**Background**

School bands and music services need a B-flat cornet for pupils from about ten years of age. It has three valves and comes with its mouthpiece. Pupils carry it daily, play it for an hour at a time and look after it themselves. About 3,000 will be made a year.

**Goals**

- It plays in B-flat at A = 440 Hz once breath has warmed it, and can be tuned at least 50 cents lower.
- Valves 1, 2 and 3 lower the note by two, one and three semitones. The usual fingerings (2, 1, 1+2, 2+3, 1+3, 1+2+3) land within 15 cents. The left hand may correct a note while playing.
- A valve moves 17 mm at most and needs no more than 3 N with the buttons upward. It returns by itself.
- What the left hand's finger uses to correct notes can be set over at least 25 mm, to suit small and large hands.
- Water from the breath can be let out with one finger, without taking anything apart.
- A pupil can take out the valves and slides for cleaning without tools. A valve goes back only one way round.

**Constraints**

- With its mouthpiece in, it fits a case space of 450 x 200 x 145 mm.
- Its mass is 1.3 kg at most.
- It accepts cornet mouthpieces with a shank taper of 1:20 on the diameter and a tip of 8.6 to 8.8 mm.
- It holds breath at 0.15 bar.
- The left hand may throw a slide against the end of its travel with 20 N.
- It is exposed to warm, moist breath, sweat and valve oil.

# The design

## How much tube, and how to fold it

The second resonance of a B-flat cornet is 233 Hz. At 346 m/s that is a wavelength of 1.48 m. Mouthpiece and bell account for roughly 0.1 m, so I lay out an open path of 1,383 mm, to be confirmed by playing.

The case allows 450 mm. One long loop has three runs: (1,383 - 2π x 50)/3 = 356 mm each. Two 50 mm bows and a 12 mm tube make it 468 mm, before the mouthpiece clears the rear bow. I therefore fold the tube again: leadpipe, front bow, main slide, entry bow, valves 3, 2 and 1, then a crook into the bell. This stands 406 mm high with the mouthpiece.

## Valve lengths that share one correction

The loops add 166, 86 and 285 mm. Taken over the open path alone, the pitch drop is 1200 x log2(1 + added/1,383):

| Fingering | Drop, cents | Wanted | Correction |
|---|---|---|---|
| 2 | 104 | 100 | none |
| 1 | 196 | 200 | none |
| 1+2 | 290 | 300 | first slide if wanted |
| 2+3 | 411 | 400 | none |
| 1+3 | 489 | 500 | third slide out 6 mm |
| 1+2+3 | 568 | 600 | third slide out 18 mm |

A third loop of exactly three semitones would be 262 mm, and the last fingering would then need a 30 mm throw. I make the loop longer and stop the throw at 26 mm. The price is that valve 3 alone is 24 cents flat. At 262 mm, 1+3 would be 33 cents sharp until the left hand corrects it, so I ask the buyer: may valve 3 stay as it is, since 1+2 plays the same note?

## The main choices

| Question | Chosen | Alternative, and why it loses |
|---|---|---|
| Valve type | piston | a rotor needs tools to take out |
| Spring position | above the piston, in a barrel | a spring below stays loose in the casing when a pupil oils the valve |
| Piston body | drilled solid bar | a thin shell with three brazed liners can distort, and it must run with 0.03 mm clearance |
| Bell | spun flare on a pressed stem | spinning it whole means a neck 331 mm deep and 16 mm wide |
| Finger's grip on the third slide | ring on a clamped rod | a fixed ring suits one hand size |

## A valve for small fingers

The casings are 20 mm across and 25 mm apart. Each 16.97 mm piston runs in a 17 mm bore with a 15 mm stroke. Three passages cross it: one joins inlet to outlet at rest, and two lead into and out of the loop when pressed. They are 11 mm holes, 95 mm² against 104 mm² in the 11.5 mm tube.

The spring stands on an acetal guide that rests in the casing and crosses two slots in the barrel. Its tabs are 3.9 and 2.6 mm wide at their tips, in seats 0.1 mm wider, so the assembled piston cannot turn or go in backwards.

Spring rate: 70,000 x 0.6⁴/(8 x 9.4³ x 13.5) = 0.101 N/mm. Compressed from 46 mm to 29 mm it gives 1.7 N, and 3.2 N when pressed. The moving parts weigh an estimated 80 g, so with the buttons upward the finger feels 0.9 to 2.5 N.

A felt stops the upstroke and a rubber pad the downstroke. The room below the piston breathes through a 4 mm hole, the room above through the gap round the stem.

## Slides that stay, and slides that move

Inner tubes run in outer tubes with 0.03 mm of play. The main and second slides have legs sprung outward by 0.05 and 0.025 mm each, so friction keeps their setting. The first and third run free, with a thumb saddle and a finger ring.

The ring's 4 mm square rod slides 32 mm in its socket and is clamped by a thumbscrew. A lug on the third slide meets a screw after 26 mm. Five turns by hand clear the lug, and the slide comes out.

## Letting the water out

A sprung key closes a 3 mm drain in the front bow. With the bell dropped about 26°, the drain is the bow's lowest point. The spring's 75 N mm over 17.4 mm presses the cork with about 4 N. Breath pushes back with 0.015 x π/4 x 4.4² = 0.23 N.

## Materials and processes at 3,000 a year

| Pieces | Material | Process | What it asks of the shape |
|---|---|---|---|
| Slide tubes, ferrules | brass C260 | drawn tube, cut | sizes that telescope |
| Bows, main crook, link, loop and bell knuckles | brass C260 | tube, bent | one wall, moderate radii |
| Valve crooks, entry knuckle, bell stem with crook | brass C260 sheet, 0.46 mm | pressed halves, brazed | a flat seam plane |
| Leadpipe | brass C260 sheet | rolled on a taper mandrel, seamed | straight |
| Bell flare | brass C260 sheet | spun, rim rolled over 2 mm wire | round, stepped neck |
| Casings, balusters, barrels, caps, stems, buttons, screws | brass C360; the water key's pivot screw stainless 303 | turned | thread reliefs, through bores |
| Pistons | stainless 304 | drilled, ground, lapped | straight passages |
| Mouthpiece | brass C360, silver plated | turned, tapers ground | bores a tool can reach |
| Key lever, key holder, ring socket | brass CC754S | investment cast, then machined | walls of at least 1 mm |
| Guides | acetal | moulded | even wall |

Felt, rubber and cork are punched from bought sheet. The valve and key springs are stainless and can be ordered to drawing.

## Hot joints first

1. Silver-braze casings, knuckles and spacers into a block, then hone the bores. Later soft soldering will not melt these joints.
2. Add the balusters and fixed slide tubes.
3. Braze the bell halves and the flare, and fit the bell with its braces.
4. Add the entry bow, main tubes, front bow, leadpipe and receiver.
5. Solder each slide in a fixture and lap it in.
6. Buff, mask the running faces and lacquer.
7. Solder the barrels into the pistons, cut the slots indexed on the passages, grind, and lap each piston to its numbered casing.
8. Fit valves, caps, slides, water key and mouthpiece.

## Check against the brief

| Target | Verdict |
|---|---|
| A = 440 Hz when warm | to be tested by playing; if it is flat, the main slide's tubes must be shortened, since they leave nothing to push in |
| 50 cents lower | met: 22 mm of pull, with 39 mm still engaged |
| Fingerings within 15 cents | to be tested by playing, since mouthpiece and bell also count; by length alone the worst is 11; valve 3 alone, which isn't among them, misses its three semitones by 24, which stays open until the buyer answers |
| Valve travel 17 mm, 3 N, self-returning | met: 15 mm, 2.5 N, 0.9 N left to lift at rest |
| Hand adjustment 25 mm | met: 32 mm |
| Water out with one finger | met for the front bow: 113 N mm over about 25 mm of lever is 4.5 N; not shown for the entry bow and third slide, low points without a drain, which need keys too if water gathers there in an hour's play |
| Cleaning without tools, valves one way round | met while the stems stay screwed in, since a guide that is taken out can go back reversed, until one barrel slot and the guide's width in it are made narrower; a piston can still be put in the wrong casing, hence the numbers |
| 450 x 200 x 145 mm | met: 406 x 176 x 128 mm |
| 1.3 kg | met: 1.15 kg |
| Shank tips 8.6 to 8.8 mm | met: they seat 22 and 18 mm deep in a 23 mm taper |
| 0.15 bar | to be tested on every joint and piston |
| Breath, sweat and valve oil | to be tested: lacquer shields the outside, but breath can draw zinc from bare C260, first in the 0.46 mm leadpipe, which must then change to a brass with less zinc |
| 20 N throw | third slide to be tested: the stop screw sees 37 MPa at its core, but the brazed stop and the ring's clamp are unproven; first slide missed: it has no outward stop and can be pulled off, so it must get a lug and hand screw like the third's, at a throw still to be worked out and in a place where its screw clears the main and bell crooks. The model that follows lacks this stop, which holds up its release |

Weak spots I accept:

- A cold cornet plays flat, and the main slide is already fully in.
- The second slide is engaged only 8.8 mm, so it must be drawn by its crook, not by the knob alone.
- The third slide can creep out if its grease thins.
- Only 0.65 mm of wall is left in the relief of the baluster's thread.
- The key spring reaches 32 x 113/π = 1,150 MPa when open, and about 1,350 MPa with the coil's curvature, so its free angle needs close control and its maker must prove its life before release.

One I don't accept: standing on its bell, the cornet tips on a slope of about 3° and can fall off a desk onto a pupil's foot. Each must come with a leaflet that tells pupils to lay it down or use a peg stand, never to stand it on its bell.

design.py (build123d, millimetres) builds the pieces and their assembly, and ends with product, the parts list, where each made piece names the folder of its shop programs. Its other words: bodies: what moves as one, the first standing still; joins: how the copies of a body hold; joints: a tree, each at 0 in the pose drawn; after: joints that move first; holds_by: the pair that keeps a setting, or hand, or load; loose: taken away before the rest moves; stops: copies that meet at the end of a range; springs: their two ends; order: each copy with the way it comes from, and how far; show: about six seconds of the product at work; comes_out: pulls right out; yearly: how many are made in a year; spec: the ratings, loads, sizes and flows of such a product. Part 1 of 2:

FILE: design.py
"""Student B-flat cornet with three top-sprung piston valves, standing on its bell."""
from functools import cache
from math import acos, asin, ceil, cos, degrees, hypot, radians, sin, sqrt, tan

from build123d import *


# Tubing. A run of tube is a list of straights (length) and bends (radius, angle to the left).
TUBE, MAIN_TUBE, WALL, SHEET = 12.5, 12, 0.5, 0.46
SLEEVE, SLIDE_PLAY, SOLDER = 1, 0.03, 0.05  # outer tubes and ferrules are so much wider than inner tubes; the play in them; the gap under other soldered fittings
LAP, BUTT = 3, 0.2  # depth of a soldered socket, and the gap between two tube ends in it
MAIN_Y, ENTRY_Y, BELL_Y = -23, -16.5, 27  # leadpipe and entry before the valves, bell behind them

# Valves. Levels run along a valve's axis from its lowest ports; angles from the mouthpiece side toward the leadpipe side.
VALVE_Z, VALVE_PITCH, STROKE, LEGS = 220, 25, 15, 19
CASING_D, CASING_BORE, CASING_BOTTOM, CASING_TOP = 20, 17, -32.5, 52.5
BALUSTER_D, BALUSTER_BORE, BALUSTER_BOTTOM, BALUSTER_TOP, SPIGOT_D = 21, 18, 48, 89, 19.5  # the bore just passes the guide, and leaves 0.7 under the cap's thread
FINE, RELIEF, RELIEF_DEPTH = 0.5, 1.2, 0.35  # pitch (but for the pivot screw's) and run-out of all threads
BOTTOM_THREAD, TOP_THREAD, BARREL_THREAD, SMALL_THREAD = 19, 20, 11, 3
BOTTOM_CAP_D, BOTTOM_CAP_END, BOTTOM_CAP_RIM, VENT_D = 21, -34, -28, 4
TOP_CAP_D, TOP_CAP_RIM, TOP_CAP_END, BEAD_D, PAD_D, PAD_T, PAD_SEAT = 21.6, 83, 92, 22.6, 19, 2, 91
STEM_D, BUTTON_D, BUTTON_H, STUD = 5, 16.5, 5.5, 5.5
STEM_HOLE = 6.5  # the room above the piston breathes through the gap round the stem
COLLAR_D, COLLAR_T, FELT_T, PLUG, PLUG_BORE, PILOT_D, PILOT_H = 13, 2, 3, 4.5, 6.8, 8.3, 1.2
PISTON_D, PISTON_BOTTOM, PISTON_TOP, PISTON_BORE, SKIRT, HEAD_T = 16.97, -10, 45, 15.5, 3.5, 1.2
BARREL_D, BARREL_BORE, SLOT_W, SLOT_FROM, SLOT_TO = 12, 10.5, 4.2, 47, 68
BAND_D, BAND_L, BAND_RAMP = COLLAR_D, 6.5, 1  # a band round the barrel's top leaves a wall of 1 behind the stem's thread
GUIDE_SEAT, GUIDE_T, GUIDE_D, GUIDE_L, WIDE_TAB, NARROW_TAB, TAB_PLAY = 49, 1.5, 10.3, 17.8, 3.9, 2.6, 0.1  # the disc centres the tabs on their seats
GATE_FLAT = 4.4  # a flat on the guide's disc keeps the gate's vestige clear of the barrel
SPRING_D, SPRING_WIRE, SPRING_COILS, SPRING_FREE = 10, 0.6, 13.5, 46
BUTTON_LEVEL, BARREL_TOP = PAD_SEAT + PAD_T + STROKE, BALUSTER_TOP - FELT_T - COLLAR_T
SPRING_FROM, SPRING_TO = GUIDE_SEAT + GUIDE_T, BARREL_TOP - PLUG
MID_PORT, LINK_LEAN, LOOP_LEAN, SECOND_LEAN, BELL_PORT, ENTRY_PORT = STROKE / 2, 15, 20, 45, 280, 90
PORTS = {1: (BELL_PORT, 180 + LINK_LEAN, LOOP_LEAN),  # angles of the low port, the middle port and the loop's two ports
         2: (180 + LINK_LEAN, -LINK_LEAN, SECOND_LEAN + LOOP_LEAN),
         3: (-LINK_LEAN, ENTRY_PORT, 180 + LOOP_LEAN)}
PASSAGE_D, PASSAGE_STEP, PASSAGE_SHIFT, PASSAGE_PAST = 11, 13.3, 1.8, 1.5
WINDOW_D, WINDOW_DEPTH, WINDOWS = 6, 2, {1: [1], 2: [], 3: [0]}  # these passages turn so close under the running face that a window joins their two mouths

# Knuckles start inside the casing's wall, where its bore copes them.
COPE, KNUCKLE_R, KNUCKLE_FOOT, ELBOW_R = 5.5, 18, 1, 10
LINK_STRAIGHT = (VALVE_PITCH / 2 - KNUCKLE_R * sin(radians(LINK_LEAN))) / cos(radians(LINK_LEAN)) - COPE
LOOP_KNUCKLE = [KNUCKLE_FOOT, (KNUCKLE_R, -LOOP_LEAN), LAP - 1]
LINK_KNUCKLE = [LINK_STRAIGHT, (KNUCKLE_R, 2 * LINK_LEAN), LINK_STRAIGHT]
BELL_KNUCKLE = [KNUCKLE_FOOT, (KNUCKLE_R, 360 - BELL_PORT), LAP]
ENTRY_KNUCKLE = [-ENTRY_Y - ELBOW_R - COPE, (ELBOW_R, 180 - ENTRY_PORT), LAP]  # two pressed halves, too tight for the bender

# Slides: lengths of outer tube and ferrule. The upper leg of the first and third is reversed.
# Each pair of legs is soldered on parallel mandrels, lapped in and greased. The valves add 166, 86 and 285 to an air column of 1383.
SLIDES = {"First": (47, 8.5), "Second": (12, 5.5), "Third": (87, 28), "Main": (67, 10)}
ENGAGED = {"First": 43.5, "Second": 8.8, "Third": 53, "Main": 61.5}  # length of inner tube in the outer one
SPREAD = {"First": 0, "Second": 0.025, "Third": 0, "Main": 0.05}  # slides that are thrown in play run free, and grease holds them at rest; the legs of those that stay set are sprung so far outward
CROOK = [LAP, (LEGS / 2, 180), LAP]  # two pressed halves, too tight for the bender
LEFT_X, RIGHT_X, PIPE_X, MAIN_Z, MAIN_R = -24, 43.5, 76.5, 182.5, 24.7
MAIN_CROOK = [LAP + 2, (MAIN_R, -90), RIGHT_X - LEFT_X + 2 * SPREAD["Main"] - 2 * MAIN_R, (MAIN_R, -90), LAP + 2]
ENTRY_R, ENTRY_Z = hypot(RIGHT_X - MID_PORT, ENTRY_Y - MAIN_Y) / 2, VALVE_Z - VALVE_PITCH - ELBOW_R - SLIDES["Main"][1]
ENTRY_DROP, ENTRY_TURN = 1.7, -degrees(asin((ENTRY_Y - MAIN_Y) / (2 * ENTRY_R)))
ENTRY_BOW = [MAIN_Z + LAP - ENTRY_Z + ENTRY_DROP, (ENTRY_R, -180), ENTRY_DROP + SLIDES["Main"][1] - LAP - BUTT]

# Leadpipe, receiver and mouthpiece. Cornet shank: taper 1:20 on the diameter, tip 8.7, engaged 20.
RECEIVER_TOP, RECEIVER_L, RECEIVER_D, HEX_AF, HEX_L, TAPER_L = 357, 46, 12, 13, 8, 23
SHANK_TIP, SHANK_TAPER, SHANK_IN, SHANK_L = 8.7, 1 / 20, 20, 31.5
MOUTHPIECE_L, RIM_D, RIM_H, NECK_D, RING_BEAD_D, BOWL_D = 69, 26.5, 8.5, 10.3, 12.3, 18.4
CUP_D, CUP_DEPTH, THROAT_D = 16.2, 10, 3.8
BACKBORE = [(7.7, 0), (6, 28), (THROAT_D, 50)]  # diameters at depths from the tip
BOW_R, BOW_Z = (PIPE_X - LEFT_X) / 2, 178.5
FRONT_BOW = [MAIN_Z - BOW_Z, (BOW_R, -180), MAIN_Z + LAP - BOW_Z]
VENTURI, PIPE_END_D, PIPE_TOP = 8.4, MAIN_TUBE - 2 * WALL - 2 * SOLDER, RECEIVER_TOP - TAPER_L  # the leadpipe widens from its venturi to the bow

# Bell: outside diameters at heights, and its crook, which narrows to the valves' tube.
BELL_X, BELL_D, RIM_WIRE, RIM_SLOPE, RIM_CURL = 80.5, 123.2, 2, 20, 285
BELL = [(16.4, 331), (18.6, 260), (22.6, 178), (25.8, 130), (31.2, 82), (40, 50), (58, 26), (86, 9.5)]
STEM_END, FLARE_LAP, JOGGLE = 50, 4, 1.2  # two-piece bell: the flare's neck is stepped in and brazed inside the stem, flush outside
RIM_R = RIM_WIRE / 2 + SOLDER + SHEET
HOOP_R = BELL_D / 2 - RIM_R
CROOK_R, TAIL_R = 49, 41

# Fittings
BRACE_D, SMALL_BRACE_D, SLIDE_BRACE_D, STAY_D, SPACER_LEVELS = 7, 6, 8.5, 5, (-16, 39)
KNOB_D, KNOB_FOOT_D, KNOB_NECK_D, KNOB_H = 6.4, 5, 3.4, 5.5
STRIP, STRIP_R, SADDLE_Z, SADDLE_R, SADDLE_ARMS, SADDLE_SEAT = (2, 6), 0.8, 272.5, 12.3, (15.5, 20.5), 0.6
FOOT_L, FOOT_W, FOOT_T, FOOT_COPE = 14, 8, 0.61, 15
FLANGE_L, FLANGE_W = 28, 13  # plates that spread the load of the braces on the bell
HOOK_FROM, HOOK = -40, [(BOW_R + MAIN_TUBE / 2 + STRIP[0] / 2, 24), 6, (9.5, -138), 10]
RING_D, RING_WALL, RING_Z, RING_OFFSET, ROD, ROD_L, ROD_X = 24, 1.5, 155.5, 11.3, 4, 73, 10.6
SOCKET, SOCKET_L, SOCKET_Z, SOCKET_FOOT_L, CAST_WALL, BOSS_D, BOSS_X, ROD_PLAY = 7, 15, 123.5, 34, 1.1, 6, 17.5, 0.1
THUMB_D, THUMB_T, THUMB_L = 11, 3.5, 6.8
RING_REACH = (SOCKET_Z + THUMB_D / 2 - RING_Z + RING_D / 2, VALVE_Z - VALVE_PITCH - CASING_D / 2 - RING_Z - RING_D / 2)

# Stop of the third slide: a lug between the legs meets the tip of a screw, which is backed off to draw the slide.
THROW, STOP_Z, STOP_ANGLE, STOP_R, POST_D, POST_TOP, LUG_H = 26, 122.5, -35, 9, 6, 12.5, 3.5
STOP_THREAD_L, STOP_NECK_D, STOP_NECK_L, STOP_HEAD_D, STOP_HEAD_T = 8.5, 4.5, 5.5, 6.5, 3
LUG_Z = STOP_Z + SMALL_THREAD / 2 + THROW + ROD / 2

# Water key, laid out about the centre of the front bow with its pivot on the x axis.
KEY_ANGLE, PIVOT_R, NIPPLE_ANGLE, KEY_SWING = 222.5, 63.2, -16, 13.3
NIPPLE_D, NIPPLE_FOOT_D, NIPPLE_H = 5, 7, 2
DRAIN_D, CROWN_D, CORK_D, CORK_T, CORK_SET = 3, 4.4, 7, 2, 0.25
KEY_CUP_D, KEY_CUP_H, KEY_CUP_DEPTH, LEVER_W, PADDLE_W, HUB_D = 9, 4, 1.5, 4, 8.5, 6
EAR_D, EAR_L, EAR_T, EAR_GAP, HOLDER_L = 7, 9.5, 1.6, 8.2, 20
HUB_FROM = 0.6  # the hub begins so far from the middle, and leaves the rest of the gap to the spring
PIVOT_HEAD_D, PIVOT_HEAD_H, PIVOT_SLOT = 4.5, 1.5, 0.6
PIVOT_D, PIVOT_PLAY, PIVOT_THREAD, PIVOT_PITCH, PIVOT_BOSS_D, PIVOT_BOSS_L = 3.5, 0.05, 2.5, 0.45, 5.5, 4.4  # the screw locks on its shoulder, against the far ear
PIVOT_SHOULDER, PIVOT_END, PIVOT_TIP = -EAR_GAP / 2, -EAR_GAP / 2 - PIVOT_BOSS_L, -EAR_GAP / 2 - PIVOT_BOSS_L + 0.2
KEY_WIRE, KEY_COIL_R, KEY_COIL_PITCH, KEY_LEG, KEY_LEG_ANGLE, KEY_PRELOAD = 1, 2.5, 1.05, 7, 29, 26  # 75 N mm at rest
SEAT_R = BOW_R + MAIN_TUBE / 2 + NIPPLE_H
KEY_COIL_ANGLE = 3 * 360 + 180 - KEY_LEG_ANGLE

ON_END = (Align.CENTER, Align.CENTER, Align.MIN)
X, Y, Z = Vector(1, 0, 0), Vector(0, 1, 0), Vector(0, 0, 1)


def polar(radius, angle, z=0):
    return Vector(radius * cos(radians(angle)), radius * sin(radians(angle)), z)


def profile(*corners):
    """The half section of a turned piece, through corners (radius, z) or (radius, z, fillet)."""
    with BuildSketch(Plane.XZ) as sketch:
        Polygon(*[corner[:2] for corner in corners], align=None)
        for r, z, radius in (corner for corner in corners if len(corner) == 3):
            fillet(sketch.vertices().sort_by_distance((r, z))[0], radius)
    return sketch.sketch


def threaded(d, tip, shoulder):
    """Corners of a male thread, from its chamfered tip through the relief to the shoulder."""
    way, root = (1 if shoulder > tip else -1), d / 2 - RELIEF_DEPTH
    return [(root, tip), (d / 2, tip + way * RELIEF_DEPTH), (d / 2, shoulder - way * RELIEF), (root, shoulder - way * (RELIEF - RELIEF_DEPTH)), (root, shoulder)]


def bore(d, start, end, plane=Plane.XY):
    with Locations(plane.offset(min(start, end))):
        Cylinder(d / 2, abs(end - start), align=ON_END, mode=Mode.SUBTRACT)


def drilled(d, plane, depth):
    """A hole along the plane's normal, with the drill's point behind the plane."""
    return plane * revolve(profile((0, -d / 2 * tan(radians(31))), (d / 2, 0), (d / 2, depth), (0, depth)), Axis.Z, mode=Mode.PRIVATE)


def centre_line(run, start=(0, 0)):
    with BuildLine() as line:
        at, way = Vector(start), X
        for move in run:
            edge = JernArc(at, way, *move) if isinstance(move, tuple) else Line(at, at + way * move)
            at, way = edge @ 1, edge % 1
    return line.wire()


# Tubing

def make_bent_tube(run, d, wall=WALL, start=(0, 0)):
    with BuildPart() as part:
        with BuildSketch(Plane.YZ.offset(start[0])):
            Circle(d / 2)
            if wall:
                Circle(d / 2 - wall, mode=Mode.SUBTRACT)
        sweep(path=centre_line(run, start))
    return part.part


def make_straight_tube(d, inside, length):
    with BuildPart() as part:
        Cylinder(d / 2, length, align=ON_END)
        Hole(inside / 2)
    return part.part


def make_sleeve(length, tube=TUBE):
    return make_straight_tube(tube + SLEEVE, tube + SLIDE_PLAY, length)


def make_inner_tube(slide, tube=TUBE):
    return make_straight_tube(tube, tube - 2 * WALL, ENGAGED[slide] + SLIDES[slide][1] - LAP - BUTT)


def make_knuckle(run, casings=((0, 0),), d=TUBE, wall=WALL):
    with BuildPart() as part:
        add(make_bent_tube(run, d, wall, (COPE, 0)))
        with Locations(*casings):
            Cylinder(CASING_BORE / 2, 2 * d, mode=Mode.SUBTRACT)
    return part.part


LINKED_CASINGS = ((0, 0), polar(VALVE_PITCH, LINK_LEAN))


def make_half(whole, side=1):
    with BuildPart() as part:
        add(whole)
        split(bisect_by=Plane.XY, keep=Keep.TOP if side > 0 else Keep.BOTTOM)
    return part.part


def make_crook_half():
    return make_half(make_bent_tube(CROOK, TUBE, SHEET))


def make_entry_knuckle_half(side):
    return make_half(make_knuckle(ENTRY_KNUCKLE, d=MAIN_TUBE, wall=SHEET), side)


def pipe_d(z):
    """Outside diameter of the leadpipe at that height."""
    return PIPE_END_D + (VENTURI + 2 * SHEET - PIPE_END_D) * (z - BOW_Z) / (PIPE_TOP - BOW_Z)


def make_leadpipe():
    length, small, large = PIPE_TOP - BOW_Z, pipe_d(PIPE_TOP) / 2, PIPE_END_D / 2
    with BuildPart() as part:
        revolve(profile((small - SHEET, 0), (small, 0), (large, length), (large - SHEET, length)), Axis.Z)
        Box(SOLDER, PIPE_END_D, length, align=(Align.CENTER, Align.MAX, Align.MIN), mode=Mode.SUBTRACT)  # the butt seam, which braze fills
    return part.part


def make_front_bow():
    with BuildPart() as part:
        add(make_bent_tube(FRONT_BOW, MAIN_TUBE))
        bore(DRAIN_D, 0, MAIN_TUBE, DRAIN)
    return part.part


DRAIN_WAY = polar(1, KEY_ANGLE + NIPPLE_ANGLE + 90)
DRAIN = Plane(Vector(FRONT_BOW[0], -BOW_R) + DRAIN_WAY * BOW_R, z_dir=DRAIN_WAY)
PIPE_SOCKET = round(pipe_d(RECEIVER_TOP - RECEIVER_L) + 2 * SOLDER, 1)


def make_receiver():
    mouth = SHANK_TIP + SHANK_IN * SHANK_TAPER
    with BuildPart() as part:
        with BuildSketch():
            RegularPolygon(HEX_AF / 2, 6, major_radius=False)
        extrude(amount=-RECEIVER_L)
        revolve(profile((0, 0), (HEX_AF / 2 - 0.3, 0), (HEX_AF / 2 + 1.2, -1), (HEX_AF / 2 + 1.2, -HEX_L), (RECEIVER_D / 2, -HEX_L),
                        (RECEIVER_D / 2, -RECEIVER_L), (0, -RECEIVER_L)), Axis.Z, mode=Mode.INTERSECT)
        with Locations((0, 0, -TAPER_L)):
            Cone((mouth - TAPER_L * SHANK_TAPER) / 2, mouth / 2, TAPER_L, align=ON_END, mode=Mode.SUBTRACT)
        bore(PIPE_SOCKET, -RECEIVER_L, -TAPER_L)
    return part.part


def make_mouthpiece():
    top, neck, bead, bowl, rim = MOUTHPIECE_L, NECK_D / 2, RING_BEAD_D / 2, BOWL_D / 2, RIM_D / 2
    beads = [corner for z in (33, 36, 43) for corner in ((neck, z - 1.5), (bead + 0.3, z, 0.7), (neck, z + 1.5))]
    with BuildPart() as part:
        revolve(profile((SHANK_TIP / 2, 0), ((SHANK_TIP + SHANK_L * SHANK_TAPER) / 2, SHANK_L), *beads[1:3], *beads[4:],
                        (neck, 46, 3), (bowl, 51.5, 6), (bowl, 58, 1), (bowl + 1.3, 59), (bowl + 1.3, top - RIM_H), (rim, top - RIM_H, 1), (rim, top, 2.5),
                        (CUP_D / 2, top, 1.5), (CUP_D / 2 - 1, top - CUP_DEPTH + 3, 6), (THROAT_D / 2, top - CUP_DEPTH),
                        *[(d / 2, depth) for d, depth in reversed(BACKBORE)]), Axis.Z)
    return part.part


# Bell

@cache
def bell_outline():
    """The outside of the bell, from its neck to where the rim begins to curl."""
    rim, slope = Vector(HOOP_R, RIM_R) + polar(RIM_R - SHEET, -90 - RIM_SLOPE), polar(1, -RIM_SLOPE)
    start = Vector(BELL[1][0] / 2 - BELL[0][0] / 2, BELL[1][1] - BELL[0][1]).normalized()
    return Edge.make_spline([Vector(d / 2, z) for d, z in BELL] + [rim], [start, slope])


def bell_point(z):
    return Vector(bell_outline().intersect(Axis((0, z, 0), X)).vertex())


def flare_wall():
    """The outside and the inside of the flare: for each, two points of the stepped neck and the curve below."""
    outside = bell_outline().trim(bell_outline().param_at_point(bell_point(STEM_END - JOGGLE)), 1)
    inside = Edge.make_spline([outside @ s + (outside % s).cross(Z) * SHEET for s in (k / 30 for k in range(31))], [outside % 0, outside % 1])
    neck = [bell_point(z) - X * (SHEET + SOLDER) for z in (STEM_END + FLARE_LAP, STEM_END)]
    return (neck, outside), ([point + (outside % 0).cross(Z) * SHEET for point in neck], inside)


def make_bell(skirt=None):
    """The spun flare. With a skirt of that length: before its rim is rolled over the wire."""
    with BuildPart() as part:
        with BuildSketch(Plane.XZ):
            with BuildLine():
                (outer_neck, outside), (inner_neck, inside) = flare_wall()
                add([outside, inside])
                Polyline(outside @ 0, *outer_neck[::-1], *inner_neck, inside @ 0)
                ends = [Line(wall @ 1, wall @ 1 + (wall % 1) * skirt) if skirt else JernArc(wall @ 1, wall % 1, r, RIM_CURL)
                        for wall, r in ((outside, RIM_R - SHEET), (inside, RIM_R))]
                Line(ends[0] @ 1, ends[1] @ 1)
            make_face()
        revolve(axis=Axis.Z)
    return part.part


def make_rim_wire():
    with BuildPart() as part:
        Torus(HOOP_R, RIM_WIRE / 2)
    return part.part


def bell_crook_sections():
    """For the stem, each bend and the straight tail: planes and outside radii of sections along it."""
    run, taper, along = [], centre_line(BELL_CROOK[:-1]).length, -STEM_L
    for edge in centre_line([STEM_L, *BELL_CROOK], (-STEM_L, 0)).order_edges():
        count = ceil(edge.length / 10)
        places = [(Plane(edge @ s, x_dir=-Z, z_dir=edge % s), along + s * edge.length) for s in (k / count for k in range(count + 1))]
        run.append([(plane, bell_point(BELL[0][1] + at).X if at < -1 else max(BELL[0][0] - (BELL[0][0] - TUBE) * at / taper, TUBE) / 2) for plane, at in places])
        along += edge.length
    return run


def make_bell_crook_half(side):
    with BuildPart() as part:
        for sections in bell_crook_sections():
            for plane, r in sections:
                with BuildSketch(plane):
                    Circle(r)
                    Circle(r - SHEET, mode=Mode.SUBTRACT)
                    split(bisect_by=Plane.YZ, keep=Keep.BOTTOM)
            loft()
        if side < 0:
            mirror(about=Plane.XY, mode=Mode.REPLACE)
    return part.part


# Valves

def casing_ports(valve):
    """Angle, level and tube of each port."""
    low, middle, loop = PORTS[valve]
    return [(low, 0, TUBE), (middle, MID_PORT, MAIN_TUBE if valve == 3 else TUBE), (loop, 0, TUBE), (loop, LEGS, TUBE)]


def make_casing(valve):
    with BuildPart() as part:
        revolve(profile((0, CASING_BOTTOM), *threaded(BOTTOM_THREAD, CASING_BOTTOM, BOTTOM_CAP_RIM), (CASING_D / 2, BOTTOM_CAP_RIM),
                        (CASING_D / 2, BALUSTER_BOTTOM), (SPIGOT_D / 2, BALUSTER_BOTTOM), (SPIGOT_D / 2, CASING_TOP), (0, CASING_TOP)), Axis.Z)
        with Locations((0, 0, CASING_TOP)):
            CounterSinkHole(CASING_BORE / 2, BALUSTER_BORE / 2, counter_sink_angle=90)  # leads the piston in
        for angle, level, tube in casing_ports(valve):
            bore(tube + 2 * SOLDER, 0, CASING_D, Plane((0, 0, level), z_dir=polar(1, angle)))
        for side, tab in ((1, WIDE_TAB), (-1, NARROW_TAB)):  # seats of the guide
            with Locations((side * CASING_D / 2, 0, GUIDE_SEAT)):
                Box(CASING_D / 2, tab + TAB_PLAY, CASING_D, align=ON_END, mode=Mode.SUBTRACT)
    return part.part


def make_baluster():
    with BuildPart() as part:
        revolve(profile((0, BALUSTER_TOP), *threaded(TOP_THREAD, BALUSTER_TOP, TOP_CAP_RIM), (BALUSTER_D / 2, TOP_CAP_RIM),
                        (BALUSTER_D / 2, BALUSTER_BOTTOM + 0.3), (BALUSTER_D / 2 - 0.3, BALUSTER_BOTTOM), (0, BALUSTER_BOTTOM)), Axis.Z)
        bore(BALUSTER_BORE, BALUSTER_BOTTOM, BALUSTER_TOP)
        bore(SPIGOT_D + SOLDER, BALUSTER_BOTTOM, CASING_TOP)
    return part.part

def passages(valve):
    """Planes at the ends of the six holes that meet in pairs: straight through, into the loop, and out of it."""
    low, middle, loop = PORTS[valve]
    pairs = [((low, 0), (middle, MID_PORT)), ((low, STROKE), (loop, STROKE)), ((middle, MID_PORT + STROKE), (loop, LEGS + STROKE))]
    planes = []
    for k, pair in enumerate(pairs):
        corner = (polar(1, pair[0][0]) + polar(1, pair[1][0])) * PASSAGE_SHIFT + Z * (STROKE + (k - 1) * PASSAGE_STEP)
        planes += [Plane(corner, z_dir=polar(PISTON_D / 2, *port) - corner).offset(-PASSAGE_PAST) for port in pair]
    return planes


def windows(valve):
    """Planes at the ends of the short holes that point from the running face to a passage's corner."""
    corners = [passages(valve)[2 * k].offset(PASSAGE_PAST).origin for k in WINDOWS[valve]]
    return [Plane(Z * corner.Z, z_dir=(corner.X, corner.Y)).offset(PISTON_D / 2 - WINDOW_DEPTH) for corner in corners]


def make_piston(valve):  # lapped to its own casing, and stamped with the same number
    with BuildPart() as part:
        with Locations((0, 0, PISTON_BOTTOM)):
            Cylinder(PISTON_D / 2, PISTON_TOP - PISTON_BOTTOM, align=ON_END)
        chamfer(part.edges().filter_by(GeomType.CIRCLE), 0.3)
        bore(PISTON_BORE, PISTON_BOTTOM, PISTON_BOTTOM + SKIRT)
        bore(PISTON_BORE, PISTON_TOP - LAP, PISTON_TOP)
        for plane in windows(valve):
            add(drilled(WINDOW_D, plane, PISTON_D), mode=Mode.SUBTRACT)
        for plane in passages(valve):
            add(drilled(PASSAGE_D, plane, PISTON_D), mode=Mode.SUBTRACT)
    return part.part


def make_spring_barrel():  # its flange centres and seats it in the piston; the slots are cut after soldering, indexed on the ports
    r, seat, foot, band = BARREL_D / 2, (PISTON_BORE - SOLDER) / 2, PISTON_TOP - LAP, BARREL_TOP - BAND_L
    with BuildPart() as part:
        revolve(profile((0, foot), (seat, foot), (seat, foot + HEAD_T), (r, foot + HEAD_T), (r, band - BAND_RAMP),
                        (BAND_D / 2, band), (BAND_D / 2, BARREL_TOP), (0, BARREL_TOP)), Axis.Z)
        bore(BARREL_BORE, foot, BARREL_TOP)
        bore(BARREL_THREAD, SPRING_TO - 1, BARREL_TOP)
        with BuildSketch(Plane.YZ), Locations((0, (SLOT_FROM + SLOT_TO) / 2)):
            SlotOverall(SLOT_TO - SLOT_FROM, SLOT_W, rotation=90)
        extrude(amount=BARREL_D, both=True, mode=Mode.SUBTRACT)
    return part.part


def make_guide():
    with BuildPart() as part:
        with BuildSketch():
            Rectangle(GUIDE_L, NARROW_TAB)
            with Locations((1, 0)):
                Rectangle(GUIDE_L, WIDE_TAB)
            Circle(GUIDE_L / 2, mode=Mode.INTERSECT)
            Circle(GUIDE_D / 2)
            with Locations((0, GATE_FLAT)):
                Rectangle(GUIDE_D, GUIDE_D, align=(Align.CENTER, Align.MIN), mode=Mode.SUBTRACT)
        extrude(amount=GUIDE_T)
        Cylinder(PILOT_D / 2, GUIDE_T + PILOT_H, align=ON_END)
        Hole(PILOT_D / 2 - GUIDE_T)
    return part.part


def make_valve_spring():
    return make_straight_tube(SPRING_D, SPRING_D - 2 * SPRING_WIRE, SPRING_TO - SPRING_FROM)


def make_stem():
    pilot, collar = SPRING_TO - 2 * PILOT_H, BARREL_TOP + COLLAR_T
    with BuildPart() as part:
        revolve(profile((0, pilot), (PILOT_D / 2, pilot, 0.5), (PILOT_D / 2, SPRING_TO), *threaded(BARREL_THREAD, SPRING_TO, BARREL_TOP),
                        (COLLAR_D / 2, BARREL_TOP), (COLLAR_D / 2, collar), (STEM_D / 2, collar), (STEM_D / 2, BUTTON_LEVEL), (0, BUTTON_LEVEL)), Axis.Z)
        add(drilled(SMALL_THREAD - FINE, Plane.XY.offset(BUTTON_LEVEL - STUD - 3), STUD + 3), mode=Mode.SUBTRACT)
        bore(SMALL_THREAD, BUTTON_LEVEL - STUD - 1, BUTTON_LEVEL)
        bore(PLUG_BORE, pilot, BARREL_TOP)
    return part.part


def make_button():
    r = BUTTON_D / 2
    with BuildPart() as part:
        revolve(profile((0, -STUD), *threaded(SMALL_THREAD, -STUD, 0), (r - 0.6, 0, 0.5), (r - 0.6, 1.6), (r, 2.2, 0.6), (r, 3.6, 1),
                        (r - 1.6, BUTTON_H, 1.5), (0, BUTTON_H)), Axis.Z)
    return part.part


def make_top_cap():
    r, bead = TOP_CAP_D / 2, BEAD_D / 2
    with BuildPart() as part:
        revolve(profile((0, TOP_CAP_RIM), (r, TOP_CAP_RIM, 0.3), (r, BALUSTER_TOP), (bead, BALUSTER_TOP + 0.6, 0.8), (bead, PAD_SEAT, 0.8),
                        (PAD_D / 2 + 0.7, TOP_CAP_END), (0, TOP_CAP_END)), Axis.Z)
        bore(STEM_HOLE, TOP_CAP_RIM, TOP_CAP_END)
        bore(TOP_THREAD, TOP_CAP_RIM, BALUSTER_TOP)
        bore(PAD_D, PAD_SEAT, TOP_CAP_END)
    return part.part


def make_bottom_cap():
    r = BOTTOM_CAP_D / 2
    with BuildPart() as part:
        revolve(profile((0, BOTTOM_CAP_END), (r, BOTTOM_CAP_END, 1.8), (r, BOTTOM_CAP_RIM, 0.3), (0, BOTTOM_CAP_RIM)), Axis.Z)
        bore(VENT_D, BOTTOM_CAP_END, BOTTOM_CAP_RIM)
        bore(BOTTOM_THREAD, CASING_BOTTOM, BOTTOM_CAP_RIM)
    return part.part


def make_felt():
    return make_straight_tube(COLLAR_D + 1, STEM_D, FELT_T)


def make_pad():
    return make_straight_tube(PAD_D, STEM_HOLE + 0.5, PAD_T)


# Braces and fittings

def brace_frame(name):
    """The plane on which a brace stands, at the axis of the first tube that it ties."""
    _, (start, along, _), (end, _, _) = BRACES[name]
    way = (end - start).normalized()
    return Plane(start, x_dir=along - way * along.dot(way), z_dir=way)


def brace_seats(name):
    """Drill size and plane of the cope at each end."""
    frame, seats = brace_frame(name), []
    for side, (at, along, d) in zip((-1, 1), BRACES[name][1:]):
        drill = ceil(2 * d) / 2
        centre = frame.to_local_coords(at) + Z * side * ((drill - d) / 2 - SOLDER)
        seats.append((drill, Plane(centre, z_dir=frame.to_local_coords(frame.origin + along))))
    return seats


def make_brace(name, coped=True):
    """A spool whose flanges are coped to two tubes; the long stay is plain rod."""
    r, waist, ends = BRACES[name][0] / 2, BRACES[name][0] / 4, []
    for way, (d, seat) in zip((1, -1), brace_seats(name)):
        lean = radians(abs(90 - seat.z_dir.get_angle(Z)))
        tip = seat.origin.Z + way * (sqrt(d * d / 4 - r * r) / cos(lean) - r * tan(lean) - 0.2)
        flange = seat.origin.Z + way * (d / 2 / cos(lean) + r * tan(lean) + 0.3)
        neck = [(r, flange), (waist, flange + way * (r - waist) * 0.9, 0.6)] if 2 * r > STAY_D else []
        ends += [(0, tip), (r, tip), *neck][::way]
    with BuildPart() as part:
        revolve(profile(*ends), Axis.Z)
        for d, seat in brace_seats(name) if coped else ():
            bore(d, -d, d, seat)
    return part.part


def make_knob(coped=True):
    r, foot, neck, base = KNOB_D / 2, KNOB_FOOT_D / 2, KNOB_NECK_D / 2, TUBE / 2 + SOLDER
    with BuildPart() as part:
        revolve(profile((0, base - 0.7), (foot, base - 0.7), (foot, base + 0.4), (neck, base + 1.4, 0.6), (r, base + 3.2, 1), (r, base + KNOB_H, 1.7), (0, base + KNOB_H)), Axis.Z)
        if coped:
            bore(TUBE, -TUBE, TUBE, Plane((0, 0, SOLDER), z_dir=X))
    return part.part


def make_strip(run):
    with BuildPart() as part:
        with BuildSketch(Plane.YZ):
            RectangleRounded(*STRIP, STRIP_R)
        sweep(path=centre_line(run))
    return part.part


SEAT_D = TUBE + SLEEVE + 2 * SOLDER
SADDLE = [SADDLE_ARMS[0], (SADDLE_R, 180), SADDLE_ARMS[1]]
SADDLE_COPE = Plane((SADDLE[0] + SADDLE_R + STRIP[0] / 2 - SADDLE_SEAT + FOOT_COPE / 2, SADDLE_R), z_dir=Y)


def make_saddle():
    with BuildPart() as part:
        add(make_strip(SADDLE))
        bore(FOOT_COPE, -SADDLE_R, SADDLE_R, SADDLE_COPE)
    return part.part


def make_foot(length=FOOT_L, width=FOOT_W, seat=SEAT_D, thickness=FOOT_T):
    """A diamond that lies on a tube, which runs along x."""
    with BuildPart() as part:
        with BuildSketch() as diamond:
            Polygon((-length / 2 - 1, 0), (0, -width / 2 - 0.3), (length / 2 + 1, 0), (0, width / 2 + 0.3), align=None)
            fillet(diamond.vertices(), width / 10)
        extrude(amount=seat)
        Cylinder(seat / 2 + thickness, 2 * length, rotation=(0, 90, 0), mode=Mode.INTERSECT)
        bore(seat, -length, length, Plane.YZ)
    return part.part


def make_ring_socket(machined=True):
    with BuildPart() as part:
        add(make_foot(SOCKET_FOOT_L + 3, thickness=CAST_WALL))
        Box(SOCKET_L, SOCKET, ROD_X + SOCKET / 2, align=ON_END)
        Cylinder(BOSS_D / 2, BOSS_X, align=ON_END)
        bore(SEAT_D, -SOCKET_L, SOCKET_L, Plane.YZ)
        if machined:
            with Locations((0, 0, ROD_X)):
                Box(SOCKET_L, ROD + ROD_PLAY, ROD + ROD_PLAY, mode=Mode.SUBTRACT)
            bore(SMALL_THREAD, ROD_X, BOSS_X)
    return part.part


def make_finger_ring():
    return make_straight_tube(RING_D, RING_D - 2 * RING_WALL, ROD)


def make_ring_rod():
    with BuildPart() as part:
        with BuildSketch():
            Rectangle(ROD, ROD)
        extrude(amount=-ROD_L)
        bore(RING_D, -ROD, ROD, Plane((RING_OFFSET, 0, 0), z_dir=Y))
    return part.part


def make_thumbscrew():
    with BuildPart() as part:
        revolve(profile((0, 0), *threaded(SMALL_THREAD, 0, THUMB_L), (THUMB_D / 2, THUMB_L, 0.5), (THUMB_D / 2, THUMB_L + THUMB_T, 0.5), (0, THUMB_L + THUMB_T)), Axis.Z)
    return part.part


def make_stop_post(machined=True):
    r, base = POST_D / 2, SEAT_D / 2 - 0.9
    with BuildPart() as part:
        revolve(profile((0, base), (r, base), (r, POST_TOP, 1.8), (0, POST_TOP)), Axis.Z)
        if machined:
            bore(TUBE + SLEEVE, -POST_D, POST_D, SLEEVE_COPE)
            bore(SMALL_THREAD, -POST_D, POST_D, Plane((0, 0, STOP_R), z_dir=Y))
    return part.part


SLEEVE_COPE = Plane((0, 0, SOLDER), z_dir=X)


def make_stop_screw():
    head = STOP_THREAD_L + STOP_NECK_L
    with BuildPart() as part:
        revolve(profile((0, 0), *threaded(SMALL_THREAD, 0, STOP_THREAD_L), (STOP_NECK_D / 2, STOP_THREAD_L), (STOP_NECK_D / 2, head),
                        (STOP_HEAD_D / 2, head, 0.4), (STOP_HEAD_D / 2, head + STOP_HEAD_T, 0.4), (0, head + STOP_HEAD_T)), Axis.Z)
    return part.part


def make_stop_lug():
    with BuildPart() as part:
        with BuildSketch(Plane.XY.offset(SEAT_D / 2 + LUG_H)):
            Rectangle(ROD, ROD)
        extrude(amount=-LUG_H - 1)
        bore(TUBE + SLEEVE, -ROD, ROD, SLEEVE_COPE)
    return part.part


# Water key

def make_nipple(coped=True):
    r, foot, base, top = NIPPLE_D / 2, NIPPLE_FOOT_D / 2, MAIN_TUBE / 2, MAIN_TUBE / 2 + NIPPLE_H
    with BuildPart() as part:
        revolve(profile((0, base - 1.4), (foot, base - 1.4), (foot, base + 0.4), (r, base + 1), (r, top - r + CROWN_D / 2), (CROWN_D / 2, top), (0, top)), Axis.Z)
        Hole(DRAIN_D / 2)
        if coped:
            bore(MAIN_TUBE, -MAIN_TUBE, MAIN_TUBE, Plane((0, 0, SOLDER), z_dir=X))
    return part.part


def make_key_holder(machined=True):
    width = EAR_GAP + 2 * EAR_T
    with BuildPart() as part:
        with BuildSketch(Plane.YZ.offset(BOW_R)):
            Ellipse(HOLDER_L / 2, width / 2 - 0.5)
        extrude(amount=MAIN_TUBE)
        Torus(BOW_R, MAIN_TUBE / 2 + SOLDER + CAST_WALL, mode=Mode.INTERSECT)
        with BuildSketch(Plane.XY.offset(EAR_GAP / 2), Plane.XY.offset(-width / 2)):
            with Locations((PIVOT_R, 0)):
                Circle(EAR_D / 2)
                Rectangle(EAR_L, EAR_D, align=(Align.MAX, Align.CENTER))
        extrude(amount=EAR_T)
        with Locations(PIVOT.offset(PIVOT_END)):
            Cylinder(PIVOT_BOSS_D / 2, PIVOT_BOSS_L, align=ON_END)
        Torus(BOW_R, MAIN_TUBE / 2 + SOLDER, mode=Mode.SUBTRACT)
        if machined:
            bore(PIVOT_D, 0, width, PIVOT)
            bore(PIVOT_THREAD, PIVOT_END, 0, PIVOT)
    return part.part


PIVOT = Plane((PIVOT_R, 0, 0))
CUP = Plane(polar(SEAT_R - CORK_SET + CORK_T - KEY_CUP_DEPTH, NIPPLE_ANGLE), x_dir=Z, z_dir=polar(1, NIPPLE_ANGLE))


def make_key_lever(machined=True):
    under = KEY_COIL_R + KEY_WIRE / 2
    with BuildPart() as part:
        with BuildSketch(PIVOT):  # the neck, from inside the cup's back past the spring's coil
            with BuildLine():
                back = ThreePointArc((-4.5, -19.5), (5.3, -8), (5.5, 3.5))
                throat = ThreePointArc((-2.5, -14.5), (1.3, -9), (under + 0.3, -2))
                Line(back @ 0, throat @ 0)
                Polyline(throat @ 1, (under + 0.3, 3.5), back @ 1)
            make_face()
        extrude(amount=LEVER_W / 2, both=True)
        with BuildSketch(PIVOT):  # the paddle
            with BuildLine():
                top = ThreePointArc(back @ 1, (2.2, 15), (-5.7, 28))
                bottom = ThreePointArc((under, KEY_LEG + 0.5), (-0.3, 17), (-6.7, 27.2))
                Polyline(top @ 0, (under, 3.5), bottom @ 0)
                Line(top @ 1, bottom @ 1)
            make_face()
        extrude(amount=PADDLE_W / 2, both=True)
        with BuildSketch(PIVOT.offset(HUB_FROM)):  # the hub
            Circle(HUB_D / 2)
            Rectangle(HUB_D / 2 + 2, HUB_D, align=(Align.MIN, Align.CENTER))
        extrude(amount=EAR_GAP / 2 - 0.1 - HUB_FROM)
        add(CUP * revolve(profile((0, 0), (KEY_CUP_D / 2, 0), (KEY_CUP_D / 2, KEY_CUP_H, 1.5), (0, KEY_CUP_H)), Axis.Z, mode=Mode.PRIVATE))
        bore(CORK_D, -1, KEY_CUP_DEPTH, CUP)
        if machined:
            bore(PIVOT_D, -EAR_GAP, EAR_GAP, PIVOT)
    return part.part


def make_cork():
    with BuildPart() as part:
        Cylinder(CORK_D / 2, CORK_T, align=ON_END)
    return part.part


def make_pivot_screw():
    r, head = (PIVOT_D - PIVOT_PLAY) / 2, EAR_GAP / 2 + EAR_T + 0.25
    with BuildPart() as part:
        revolve(profile((0, PIVOT_TIP), *threaded(PIVOT_THREAD, PIVOT_TIP, PIVOT_SHOULDER), (r, PIVOT_SHOULDER), (r, head),
                        (PIVOT_HEAD_D / 2, head), (PIVOT_HEAD_D / 2, head + PIVOT_HEAD_H, 0.5), (0, head + PIVOT_HEAD_H)), Axis.Z)
        with Locations((0, 0, head + PIVOT_HEAD_H / 2)):
            Box(PIVOT_HEAD_D, PIVOT_SLOT, PIVOT_HEAD_H, align=ON_END, mode=Mode.SUBTRACT)
    return part.part


KEY_COIL_H = KEY_COIL_PITCH * KEY_COIL_ANGLE / 360
KEY_SPRING_TIPS = (Vector(KEY_COIL_R, KEY_LEG), polar(KEY_COIL_R, -KEY_COIL_ANGLE, KEY_COIL_H) + polar(KEY_LEG, -KEY_COIL_ANGLE - 90))


def make_key_spring():
    with BuildPart() as part:
        with BuildLine():
            coil = Helix(KEY_COIL_PITCH, KEY_COIL_H, KEY_COIL_R, lefthand=True)
            leg = Line(KEY_SPRING_TIPS[0], coil @ 0)
            Line(coil @ 1, KEY_SPRING_TIPS[1])
        with BuildSketch(Plane(leg @ 0, z_dir=leg % 0)):
            Circle(KEY_WIRE / 2)
        sweep(is_frenet=True)
    return part.part


# Where things lie

def facing(x, y, z, heading, turn=0):
    """A run that stands upright and starts along that heading: flat to the viewer, unless it is turned."""
    return Pos(x, y, z) * Rot(0, 0, turn) * Rot(90, 0, heading)


def port(valve, angle, level):
    return VALVES[valve] * Pos(0, 0, level) * Rot(0, 0, angle)


def mouth(at, run):
    """Where a socket begins on a knuckle; z runs along the tube."""
    line = at * centre_line(run, (COPE, 0))
    return Plane(line @ 1, x_dir=X, z_dir=line % 1).offset(-LAP).location


LEVELS = {valve: VALVE_Z + (2 - valve) * VALVE_PITCH for valve in PORTS}
VALVES = {valve: Plane((0, 0, z), x_dir=Z, z_dir=X).location for valve, z in LEVELS.items()}
MOUTHS = {"First": mouth(port(1, PORTS[1][2], 0), LOOP_KNUCKLE), "Second": mouth(port(2, PORTS[2][2], 0), LOOP_KNUCKLE),
          "Third": mouth(port(3, PORTS[3][2], 0), LOOP_KNUCKLE), "Main": Pos(LEFT_X, MAIN_Y, MAIN_Z)}
BELL_MOUTH = mouth(port(1, BELL_PORT, 0), BELL_KNUCKLE)
FIRST_Y, THIRD_Y = MOUTHS["First"].position.Y, MOUTHS["Third"].position.Y
STEM_L, TAIL_SPAN = BELL[0][1] - STEM_END, hypot(BELL_X, BELL_Y - BELL_MOUTH.position.Y)
CROOK_TURN, TAIL_ANGLE = degrees(acos(BELL_X / TAIL_SPAN)), degrees(acos(1 - (2 * CROOK_R - TAIL_SPAN) / (2 * TAIL_R)))
BELL_CROOK = [(CROOK_R, 180), (TAIL_R, TAIL_ANGLE), (TAIL_R, -TAIL_ANGLE), BELL[0][1] - 2 * TAIL_R * sin(radians(TAIL_ANGLE)) - BELL_MOUTH.position.Z - LAP - BUTT]
KEY = facing(LEFT_X + BOW_R, MAIN_Y, BOW_Z, KEY_ANGLE)
KEY_SPRING_AT = KEY * PIVOT.offset((HUB_FROM - EAR_GAP / 2 - KEY_COIL_H) / 2).location
SOCKET_AT = Plane((LEGS, THIRD_Y, SOCKET_Z), x_dir=Z, z_dir=X).location
STOP_AT = Plane((0, THIRD_Y, STOP_Z), x_dir=Z, z_dir=polar(1, STOP_ANGLE))
BOW_BRACE_ANGLE, SLIDE_BRACE_Z, ENTRY_BRACE_Z, RECEIVER_BRACE_Z, BALUSTER_SEAT = 270 + degrees(asin((-LEFT_X - BOW_R) / BOW_R)), 83.5, 178.5, 320, 76
BOW_BRACE_AT = KEY.position + polar(BOW_R, BOW_BRACE_ANGLE).rotate(Axis.X, 90)


def bell_seat(z, x, y):
    """The plane and the diameter of a flange that lies on the bell at that height and looks toward (x, y)."""
    point, way = bell_point(z), Vector(x - BELL_X, y - BELL_Y).normalized()
    slope = bell_outline().tangent_at(point)
    along = way * slope.X + Z * slope.Y
    surface = Plane(Vector(BELL_X, BELL_Y, z) + way * point.X, x_dir=along, z_dir=way - along * way.dot(along))
    return surface.offset(-point.X), 2 * (point.X + SOLDER)

FLANGES = {  # length, width, plane and diameter of the seat
    "Upper bell flange": (FLANGE_L, FLANGE_W, *bell_seat(LEVELS[1], BALUSTER_SEAT, 0)),
    "Lower bell flange": (FLANGE_L, FLANGE_W, *bell_seat(LEVELS[3], BALUSTER_SEAT, 0)),
    "Neck flange": (FLANGE_L, FOOT_W + 1, *bell_seat(RECEIVER_BRACE_Z, PIPE_X - RECEIVER_D / 2, MAIN_Y)),
    "Receiver flange": (FOOT_L, FOOT_W, Plane((PIPE_X, MAIN_Y, RECEIVER_BRACE_Z), x_dir=Z, z_dir=(BELL_X - PIPE_X, BELL_Y - MAIN_Y)), RECEIVER_D + 2 * SOLDER),
}


def on_flange(name):
    _, _, plane, seat = FLANGES[name]
    return plane.origin, plane.x_dir, seat + 2 * FOOT_T


def on_pipe(z):
    return Vector(PIPE_X, MAIN_Y, z), Z, pipe_d(z)


BRACES = {  # diameter of the ends, and for each of the two tubes a point on its axis, its direction and its diameter
    "Casing spacer": (SMALL_BRACE_D, (Vector(0, 0, LEVELS[3]), X, CASING_D), (Vector(0, 0, LEVELS[2]), X, CASING_D)),
    "Slide brace": (SLIDE_BRACE_D, (Vector(0, THIRD_Y, SLIDE_BRACE_Z), Z, TUBE + SLEEVE), (Vector(LEGS, THIRD_Y, SLIDE_BRACE_Z), Z, TUBE + SLEEVE)),
    "Bow brace": (BRACE_D, (Vector(0, THIRD_Y, BOW_BRACE_AT.Z), Z, TUBE + SLEEVE), (BOW_BRACE_AT, polar(1, BOW_BRACE_ANGLE + 90).rotate(Axis.X, 90), MAIN_TUBE)),
    "Entry brace": (SMALL_BRACE_D, (Vector(LEGS, THIRD_Y, ENTRY_BRACE_Z), Z, TUBE + SLEEVE), (Vector(MID_PORT, ENTRY_Y, ENTRY_BRACE_Z), Z, MAIN_TUBE + SLEEVE)),
    "Main brace": (SMALL_BRACE_D, (Vector(0, 0, LEVELS[3]), X, CASING_D), (Vector(0, MAIN_Y, LEVELS[3]), Z, MAIN_TUBE + SLEEVE)),
    "Leadpipe brace": (BRACE_D, (Vector(PIPE_X, 0, LEVELS[3]), X, BALUSTER_D), on_pipe(LEVELS[3])),
    "Upper leadpipe brace": (BRACE_D, (Vector(PIPE_X, 0, LEVELS[1]), X, BALUSTER_D), on_pipe(LEVELS[1])),
    "Upper bell brace": (BRACE_D, (Vector(BALUSTER_SEAT, 0, LEVELS[1]), X, BALUSTER_D), on_flange("Upper bell flange")),
    "Lower bell brace": (BRACE_D, (Vector(BALUSTER_SEAT, 0, LEVELS[3]), X, BALUSTER_D), on_flange("Lower bell flange")),
    "Receiver brace": (STAY_D, on_flange("Receiver flange"), on_flange("Neck flange")),
}


def legs(slide, along, reverse=None, moving=False):
    """Places on both legs of a slide, so far along them; reverse is the place on a reversed upper leg."""
    apart, spread = RIGHT_X - LEFT_X if slide == "Main" else LEGS, SPREAD[slide] * moving
    return [MOUTHS[slide] * Pos(-spread, 0, along), MOUTHS[slide] * Pos(apart + spread, 0, along if reverse is None else reverse)]


def crook(slide):
    return MOUTHS[slide] * Pos(0, 0, sum(SLIDES[slide]) - LAP) * Plane.ZX.location


def flange(name):
    length, width, plane, seat = FLANGES[name]
    return plane.location * make_foot(length, width, seat)


def brace(name, *shifts):
    piece = make_brace(name)
    return [Pos(x, 0, z) * brace_frame(name).location * piece for x, z in shifts or [(0, 0)]]


def each(piece, places, level=0):
    return [place * Pos(0, 0, level) * piece for place in places]


if __name__ == "__main__":
    valves, flip = VALVES.values(), Pos(0, LEGS, 0) * Rot(180, 0, 0)
    bell_crook = facing(BELL_X, BELL_Y, BELL[0][1], 90, CROOK_TURN)
    saddle_x = LEGS + SEAT_D / 2 + FOOT_T - FOOT_COPE / 2 + SADDLE_COPE.origin.X
    assembly = Compound(children=[
        VALVES[1] * make_casing(1),  # First casing-1
        VALVES[2] * make_casing(2),  # Second casing-1
        VALVES[3] * make_casing(3),  # Third casing-1
        *each(make_baluster(), valves),  # Baluster
        *brace("Casing spacer", *[(x, z) for z in (0, VALVE_PITCH) for x in SPACER_LEVELS]),  # Casing spacer
        *each(make_knuckle(LINK_KNUCKLE, LINKED_CASINGS), [port(3, -LINK_LEAN, 0), port(2, -LINK_LEAN, MID_PORT)]),  # Link knuckle
        *each(make_knuckle(LOOP_KNUCKLE), [port(v, PORTS[v][2], x) for v in PORTS for x in (0, LEGS)]),  # Loop knuckle
        port(1, BELL_PORT, 0) * make_knuckle(BELL_KNUCKLE),  # Bell knuckle-1
        port(3, ENTRY_PORT, MID_PORT) * make_entry_knuckle_half(1),  # Entry knuckle top half-1
        port(3, ENTRY_PORT, MID_PORT) * make_entry_knuckle_half(-1),  # Entry knuckle bottom half-1
        VALVES[1] * make_piston(1),  # First piston-1
        VALVES[2] * make_piston(2),  # Second piston-1
        VALVES[3] * make_piston(3),  # Third piston-1
        *each(make_spring_barrel(), valves),  # Spring barrel
        *each(make_guide(), valves, GUIDE_SEAT),  # Guide
        *each(make_valve_spring(), valves, SPRING_FROM),  # Valve spring
        *each(make_stem(), valves),  # Stem
        *each(make_felt(), valves, BALUSTER_TOP - FELT_T),  # Felt
        *each(make_top_cap(), valves),  # Top cap
        *each(make_pad(), valves, PAD_SEAT),  # Pad
        *each(make_button(), valves, BUTTON_LEVEL),  # Button
        *each(make_bottom_cap(), valves),  # Bottom cap
        *each(make_sleeve(SLIDES["First"][0]), legs("First", 0, SLIDES["First"][1])),  # First outer tube
        *each(make_sleeve(SLIDES["First"][1]), legs("First", SLIDES["First"][0], 0)),  # First ferrule
        *each(make_inner_tube("First"), legs("First", SLIDES["First"][0] - ENGAGED["First"], LAP + BUTT)),  # First inner tube
        *each(make_sleeve(SLIDES["Second"][0]), legs("Second", 0)),  # Second outer tube
        *each(make_sleeve(SLIDES["Second"][1]), legs("Second", SLIDES["Second"][0], moving=True)),  # Second ferrule
        *each(make_inner_tube("Second"), legs("Second", SLIDES["Second"][0] - ENGAGED["Second"], moving=True)),  # Second inner tube
        *each(make_sleeve(SLIDES["Third"][0]), legs("Third", 0, SLIDES["Third"][1])),  # Third outer tube
        *each(make_sleeve(SLIDES["Third"][1]), legs("Third", SLIDES["Third"][0], 0)),  # Third ferrule
        *each(make_inner_tube("Third"), legs("Third", SLIDES["Third"][0] - ENGAGED["Third"], LAP + BUTT)),  # Third inner tube
        *each(make_crook_half(), [crook(s) * half for s in ("First", "Second", "Third") for half in (Pos(), flip)]),  # Crook half
        *each(make_knob(), [crook(s) * Pos(LAP + LEGS / 2, LEGS / 2, 0) * Rot(180, 0, 90) for s in ("First", "Second")]),  # Pull knob
        Plane((LEGS, FIRST_Y, SADDLE_Z), x_dir=Z, z_dir=X).location * make_foot(),  # Saddle foot-1
        facing(saddle_x, FIRST_Y, SADDLE_Z + SADDLE_R, 180) * make_saddle(),  # Thumb saddle-1
        *brace("Slide brace"),  # Slide brace
        Plane((LEGS, THIRD_Y, LUG_Z), x_dir=Z, z_dir=-X).location * make_stop_lug(),  # Stop lug-1
        STOP_AT.location * make_stop_post(),  # Stop post-1
        STOP_AT.location * Pos(0, POST_D / 2 - STOP_THREAD_L, STOP_R) * Rot(-90, 0, 0) * make_stop_screw(),  # Stop screw-1
        SOCKET_AT * make_ring_socket(),  # Ring socket-1
        SOCKET_AT * Pos(0, 0, ROD_X + ROD / 2 - ROD_PLAY / 2) * make_thumbscrew(),  # Thumbscrew-1
        Pos(LEGS + ROD_X - ROD_PLAY / 2, THIRD_Y, RING_Z) * make_ring_rod(),  # Ring rod-1
        facing(LEGS + ROD_X + RING_OFFSET, THIRD_Y + ROD / 2, RING_Z, 0) * make_finger_ring(),  # Finger ring-1
        *each(make_sleeve(SLIDES["Main"][0], MAIN_TUBE), legs("Main", 0)),  # Main outer tube
        *each(make_sleeve(SLIDES["Main"][1], MAIN_TUBE), [*legs("Main", SLIDES["Main"][0], moving=True), Pos(MID_PORT, ENTRY_Y, ENTRY_Z)]),  # Main ferrule
        *each(make_inner_tube("Main", MAIN_TUBE), legs("Main", SLIDES["Main"][0] - ENGAGED["Main"], moving=True)),  # Main inner tube
        facing(LEFT_X - SPREAD["Main"], MAIN_Y, MAIN_Z + sum(SLIDES["Main"]) - LAP, 90) * make_bent_tube(MAIN_CROOK, MAIN_TUBE),  # Main crook-1
        facing(RIGHT_X, MAIN_Y, MAIN_Z + LAP, -90, ENTRY_TURN) * make_bent_tube(ENTRY_BOW, MAIN_TUBE),  # Entry bow-1
        *brace("Main brace", *[(x, z) for x in (LEFT_X, RIGHT_X) for z in (0, 2 * VALVE_PITCH)]),  # Main brace
        *brace("Entry brace"),  # Entry brace
        Pos(PIPE_X, MAIN_Y, PIPE_TOP) * Rot(180, 0, 0) * make_leadpipe(),  # Leadpipe-1
        facing(PIPE_X, MAIN_Y, MAIN_Z, -90) * make_front_bow(),  # Front bow-1
        *brace("Leadpipe brace"),  # Leadpipe brace
        *brace("Upper leadpipe brace"),  # Upper leadpipe brace
        *brace("Bow brace"),  # Bow brace
        Pos(PIPE_X, MAIN_Y, RECEIVER_TOP) * Rot(0, 0, 90) * make_receiver(),  # Receiver-1
        Pos(PIPE_X, MAIN_Y, RECEIVER_TOP - SHANK_IN) * make_mouthpiece(),  # Mouthpiece-1
        KEY * Rot(0, 0, HOOK_FROM - KEY_ANGLE) * Pos(HOOK[0][0], 0, 0) * Rot(0, 0, 90) * make_strip(HOOK),  # Finger hook-1
        KEY * Plane(polar(BOW_R, NIPPLE_ANGLE), x_dir=polar(1, NIPPLE_ANGLE + 90), z_dir=CUP.z_dir).location * make_nipple(),  # Nipple-1
        KEY * make_key_holder(),  # Key holder-1
        KEY * make_key_lever(),  # Key lever-1
        KEY * CUP.offset(KEY_CUP_DEPTH - CORK_T).location * make_cork(),  # Cork-1
        KEY * PIVOT.location * make_pivot_screw(),  # Pivot screw-1
        KEY_SPRING_AT * make_key_spring(),  # Key spring-1
        Pos(BELL_X, BELL_Y, 0) * make_bell(),  # Bell-1
        Pos(BELL_X, BELL_Y, RIM_R) * make_rim_wire(),  # Rim wire-1
        bell_crook * make_bell_crook_half(1),  # Bell crook front half-1
        bell_crook * make_bell_crook_half(-1),  # Bell crook back half-1
        BELL_MOUTH * make_sleeve(SLIDES["First"][1]),  # Bell ferrule-1
        flange("Upper bell flange"),  # Upper bell flange-1
        flange("Lower bell flange"),  # Lower bell flange-1
        flange("Neck flange"),  # Neck flange-1
        flange("Receiver flange"),  # Receiver flange-1
        *brace("Upper bell brace"),  # Upper bell brace
        *brace("Lower bell brace"),  # Lower bell brace
        *brace("Receiver brace"),  # Receiver brace
    ])


def n(name, *numbers):
    return [f"{name}-{k}" for k in numbers or (1,)]


def chain(*copies, kind="solder"):
    """Each copy is joined to the next."""
    return [[a, b, kind] for a, b in zip(copies, copies[1:])]


def put(copies, way=None, travel=30, **more):
    return {"put": copies if isinstance(copies, list) else [copies], **({"from": way, "travel": travel} if way else {}), **more}
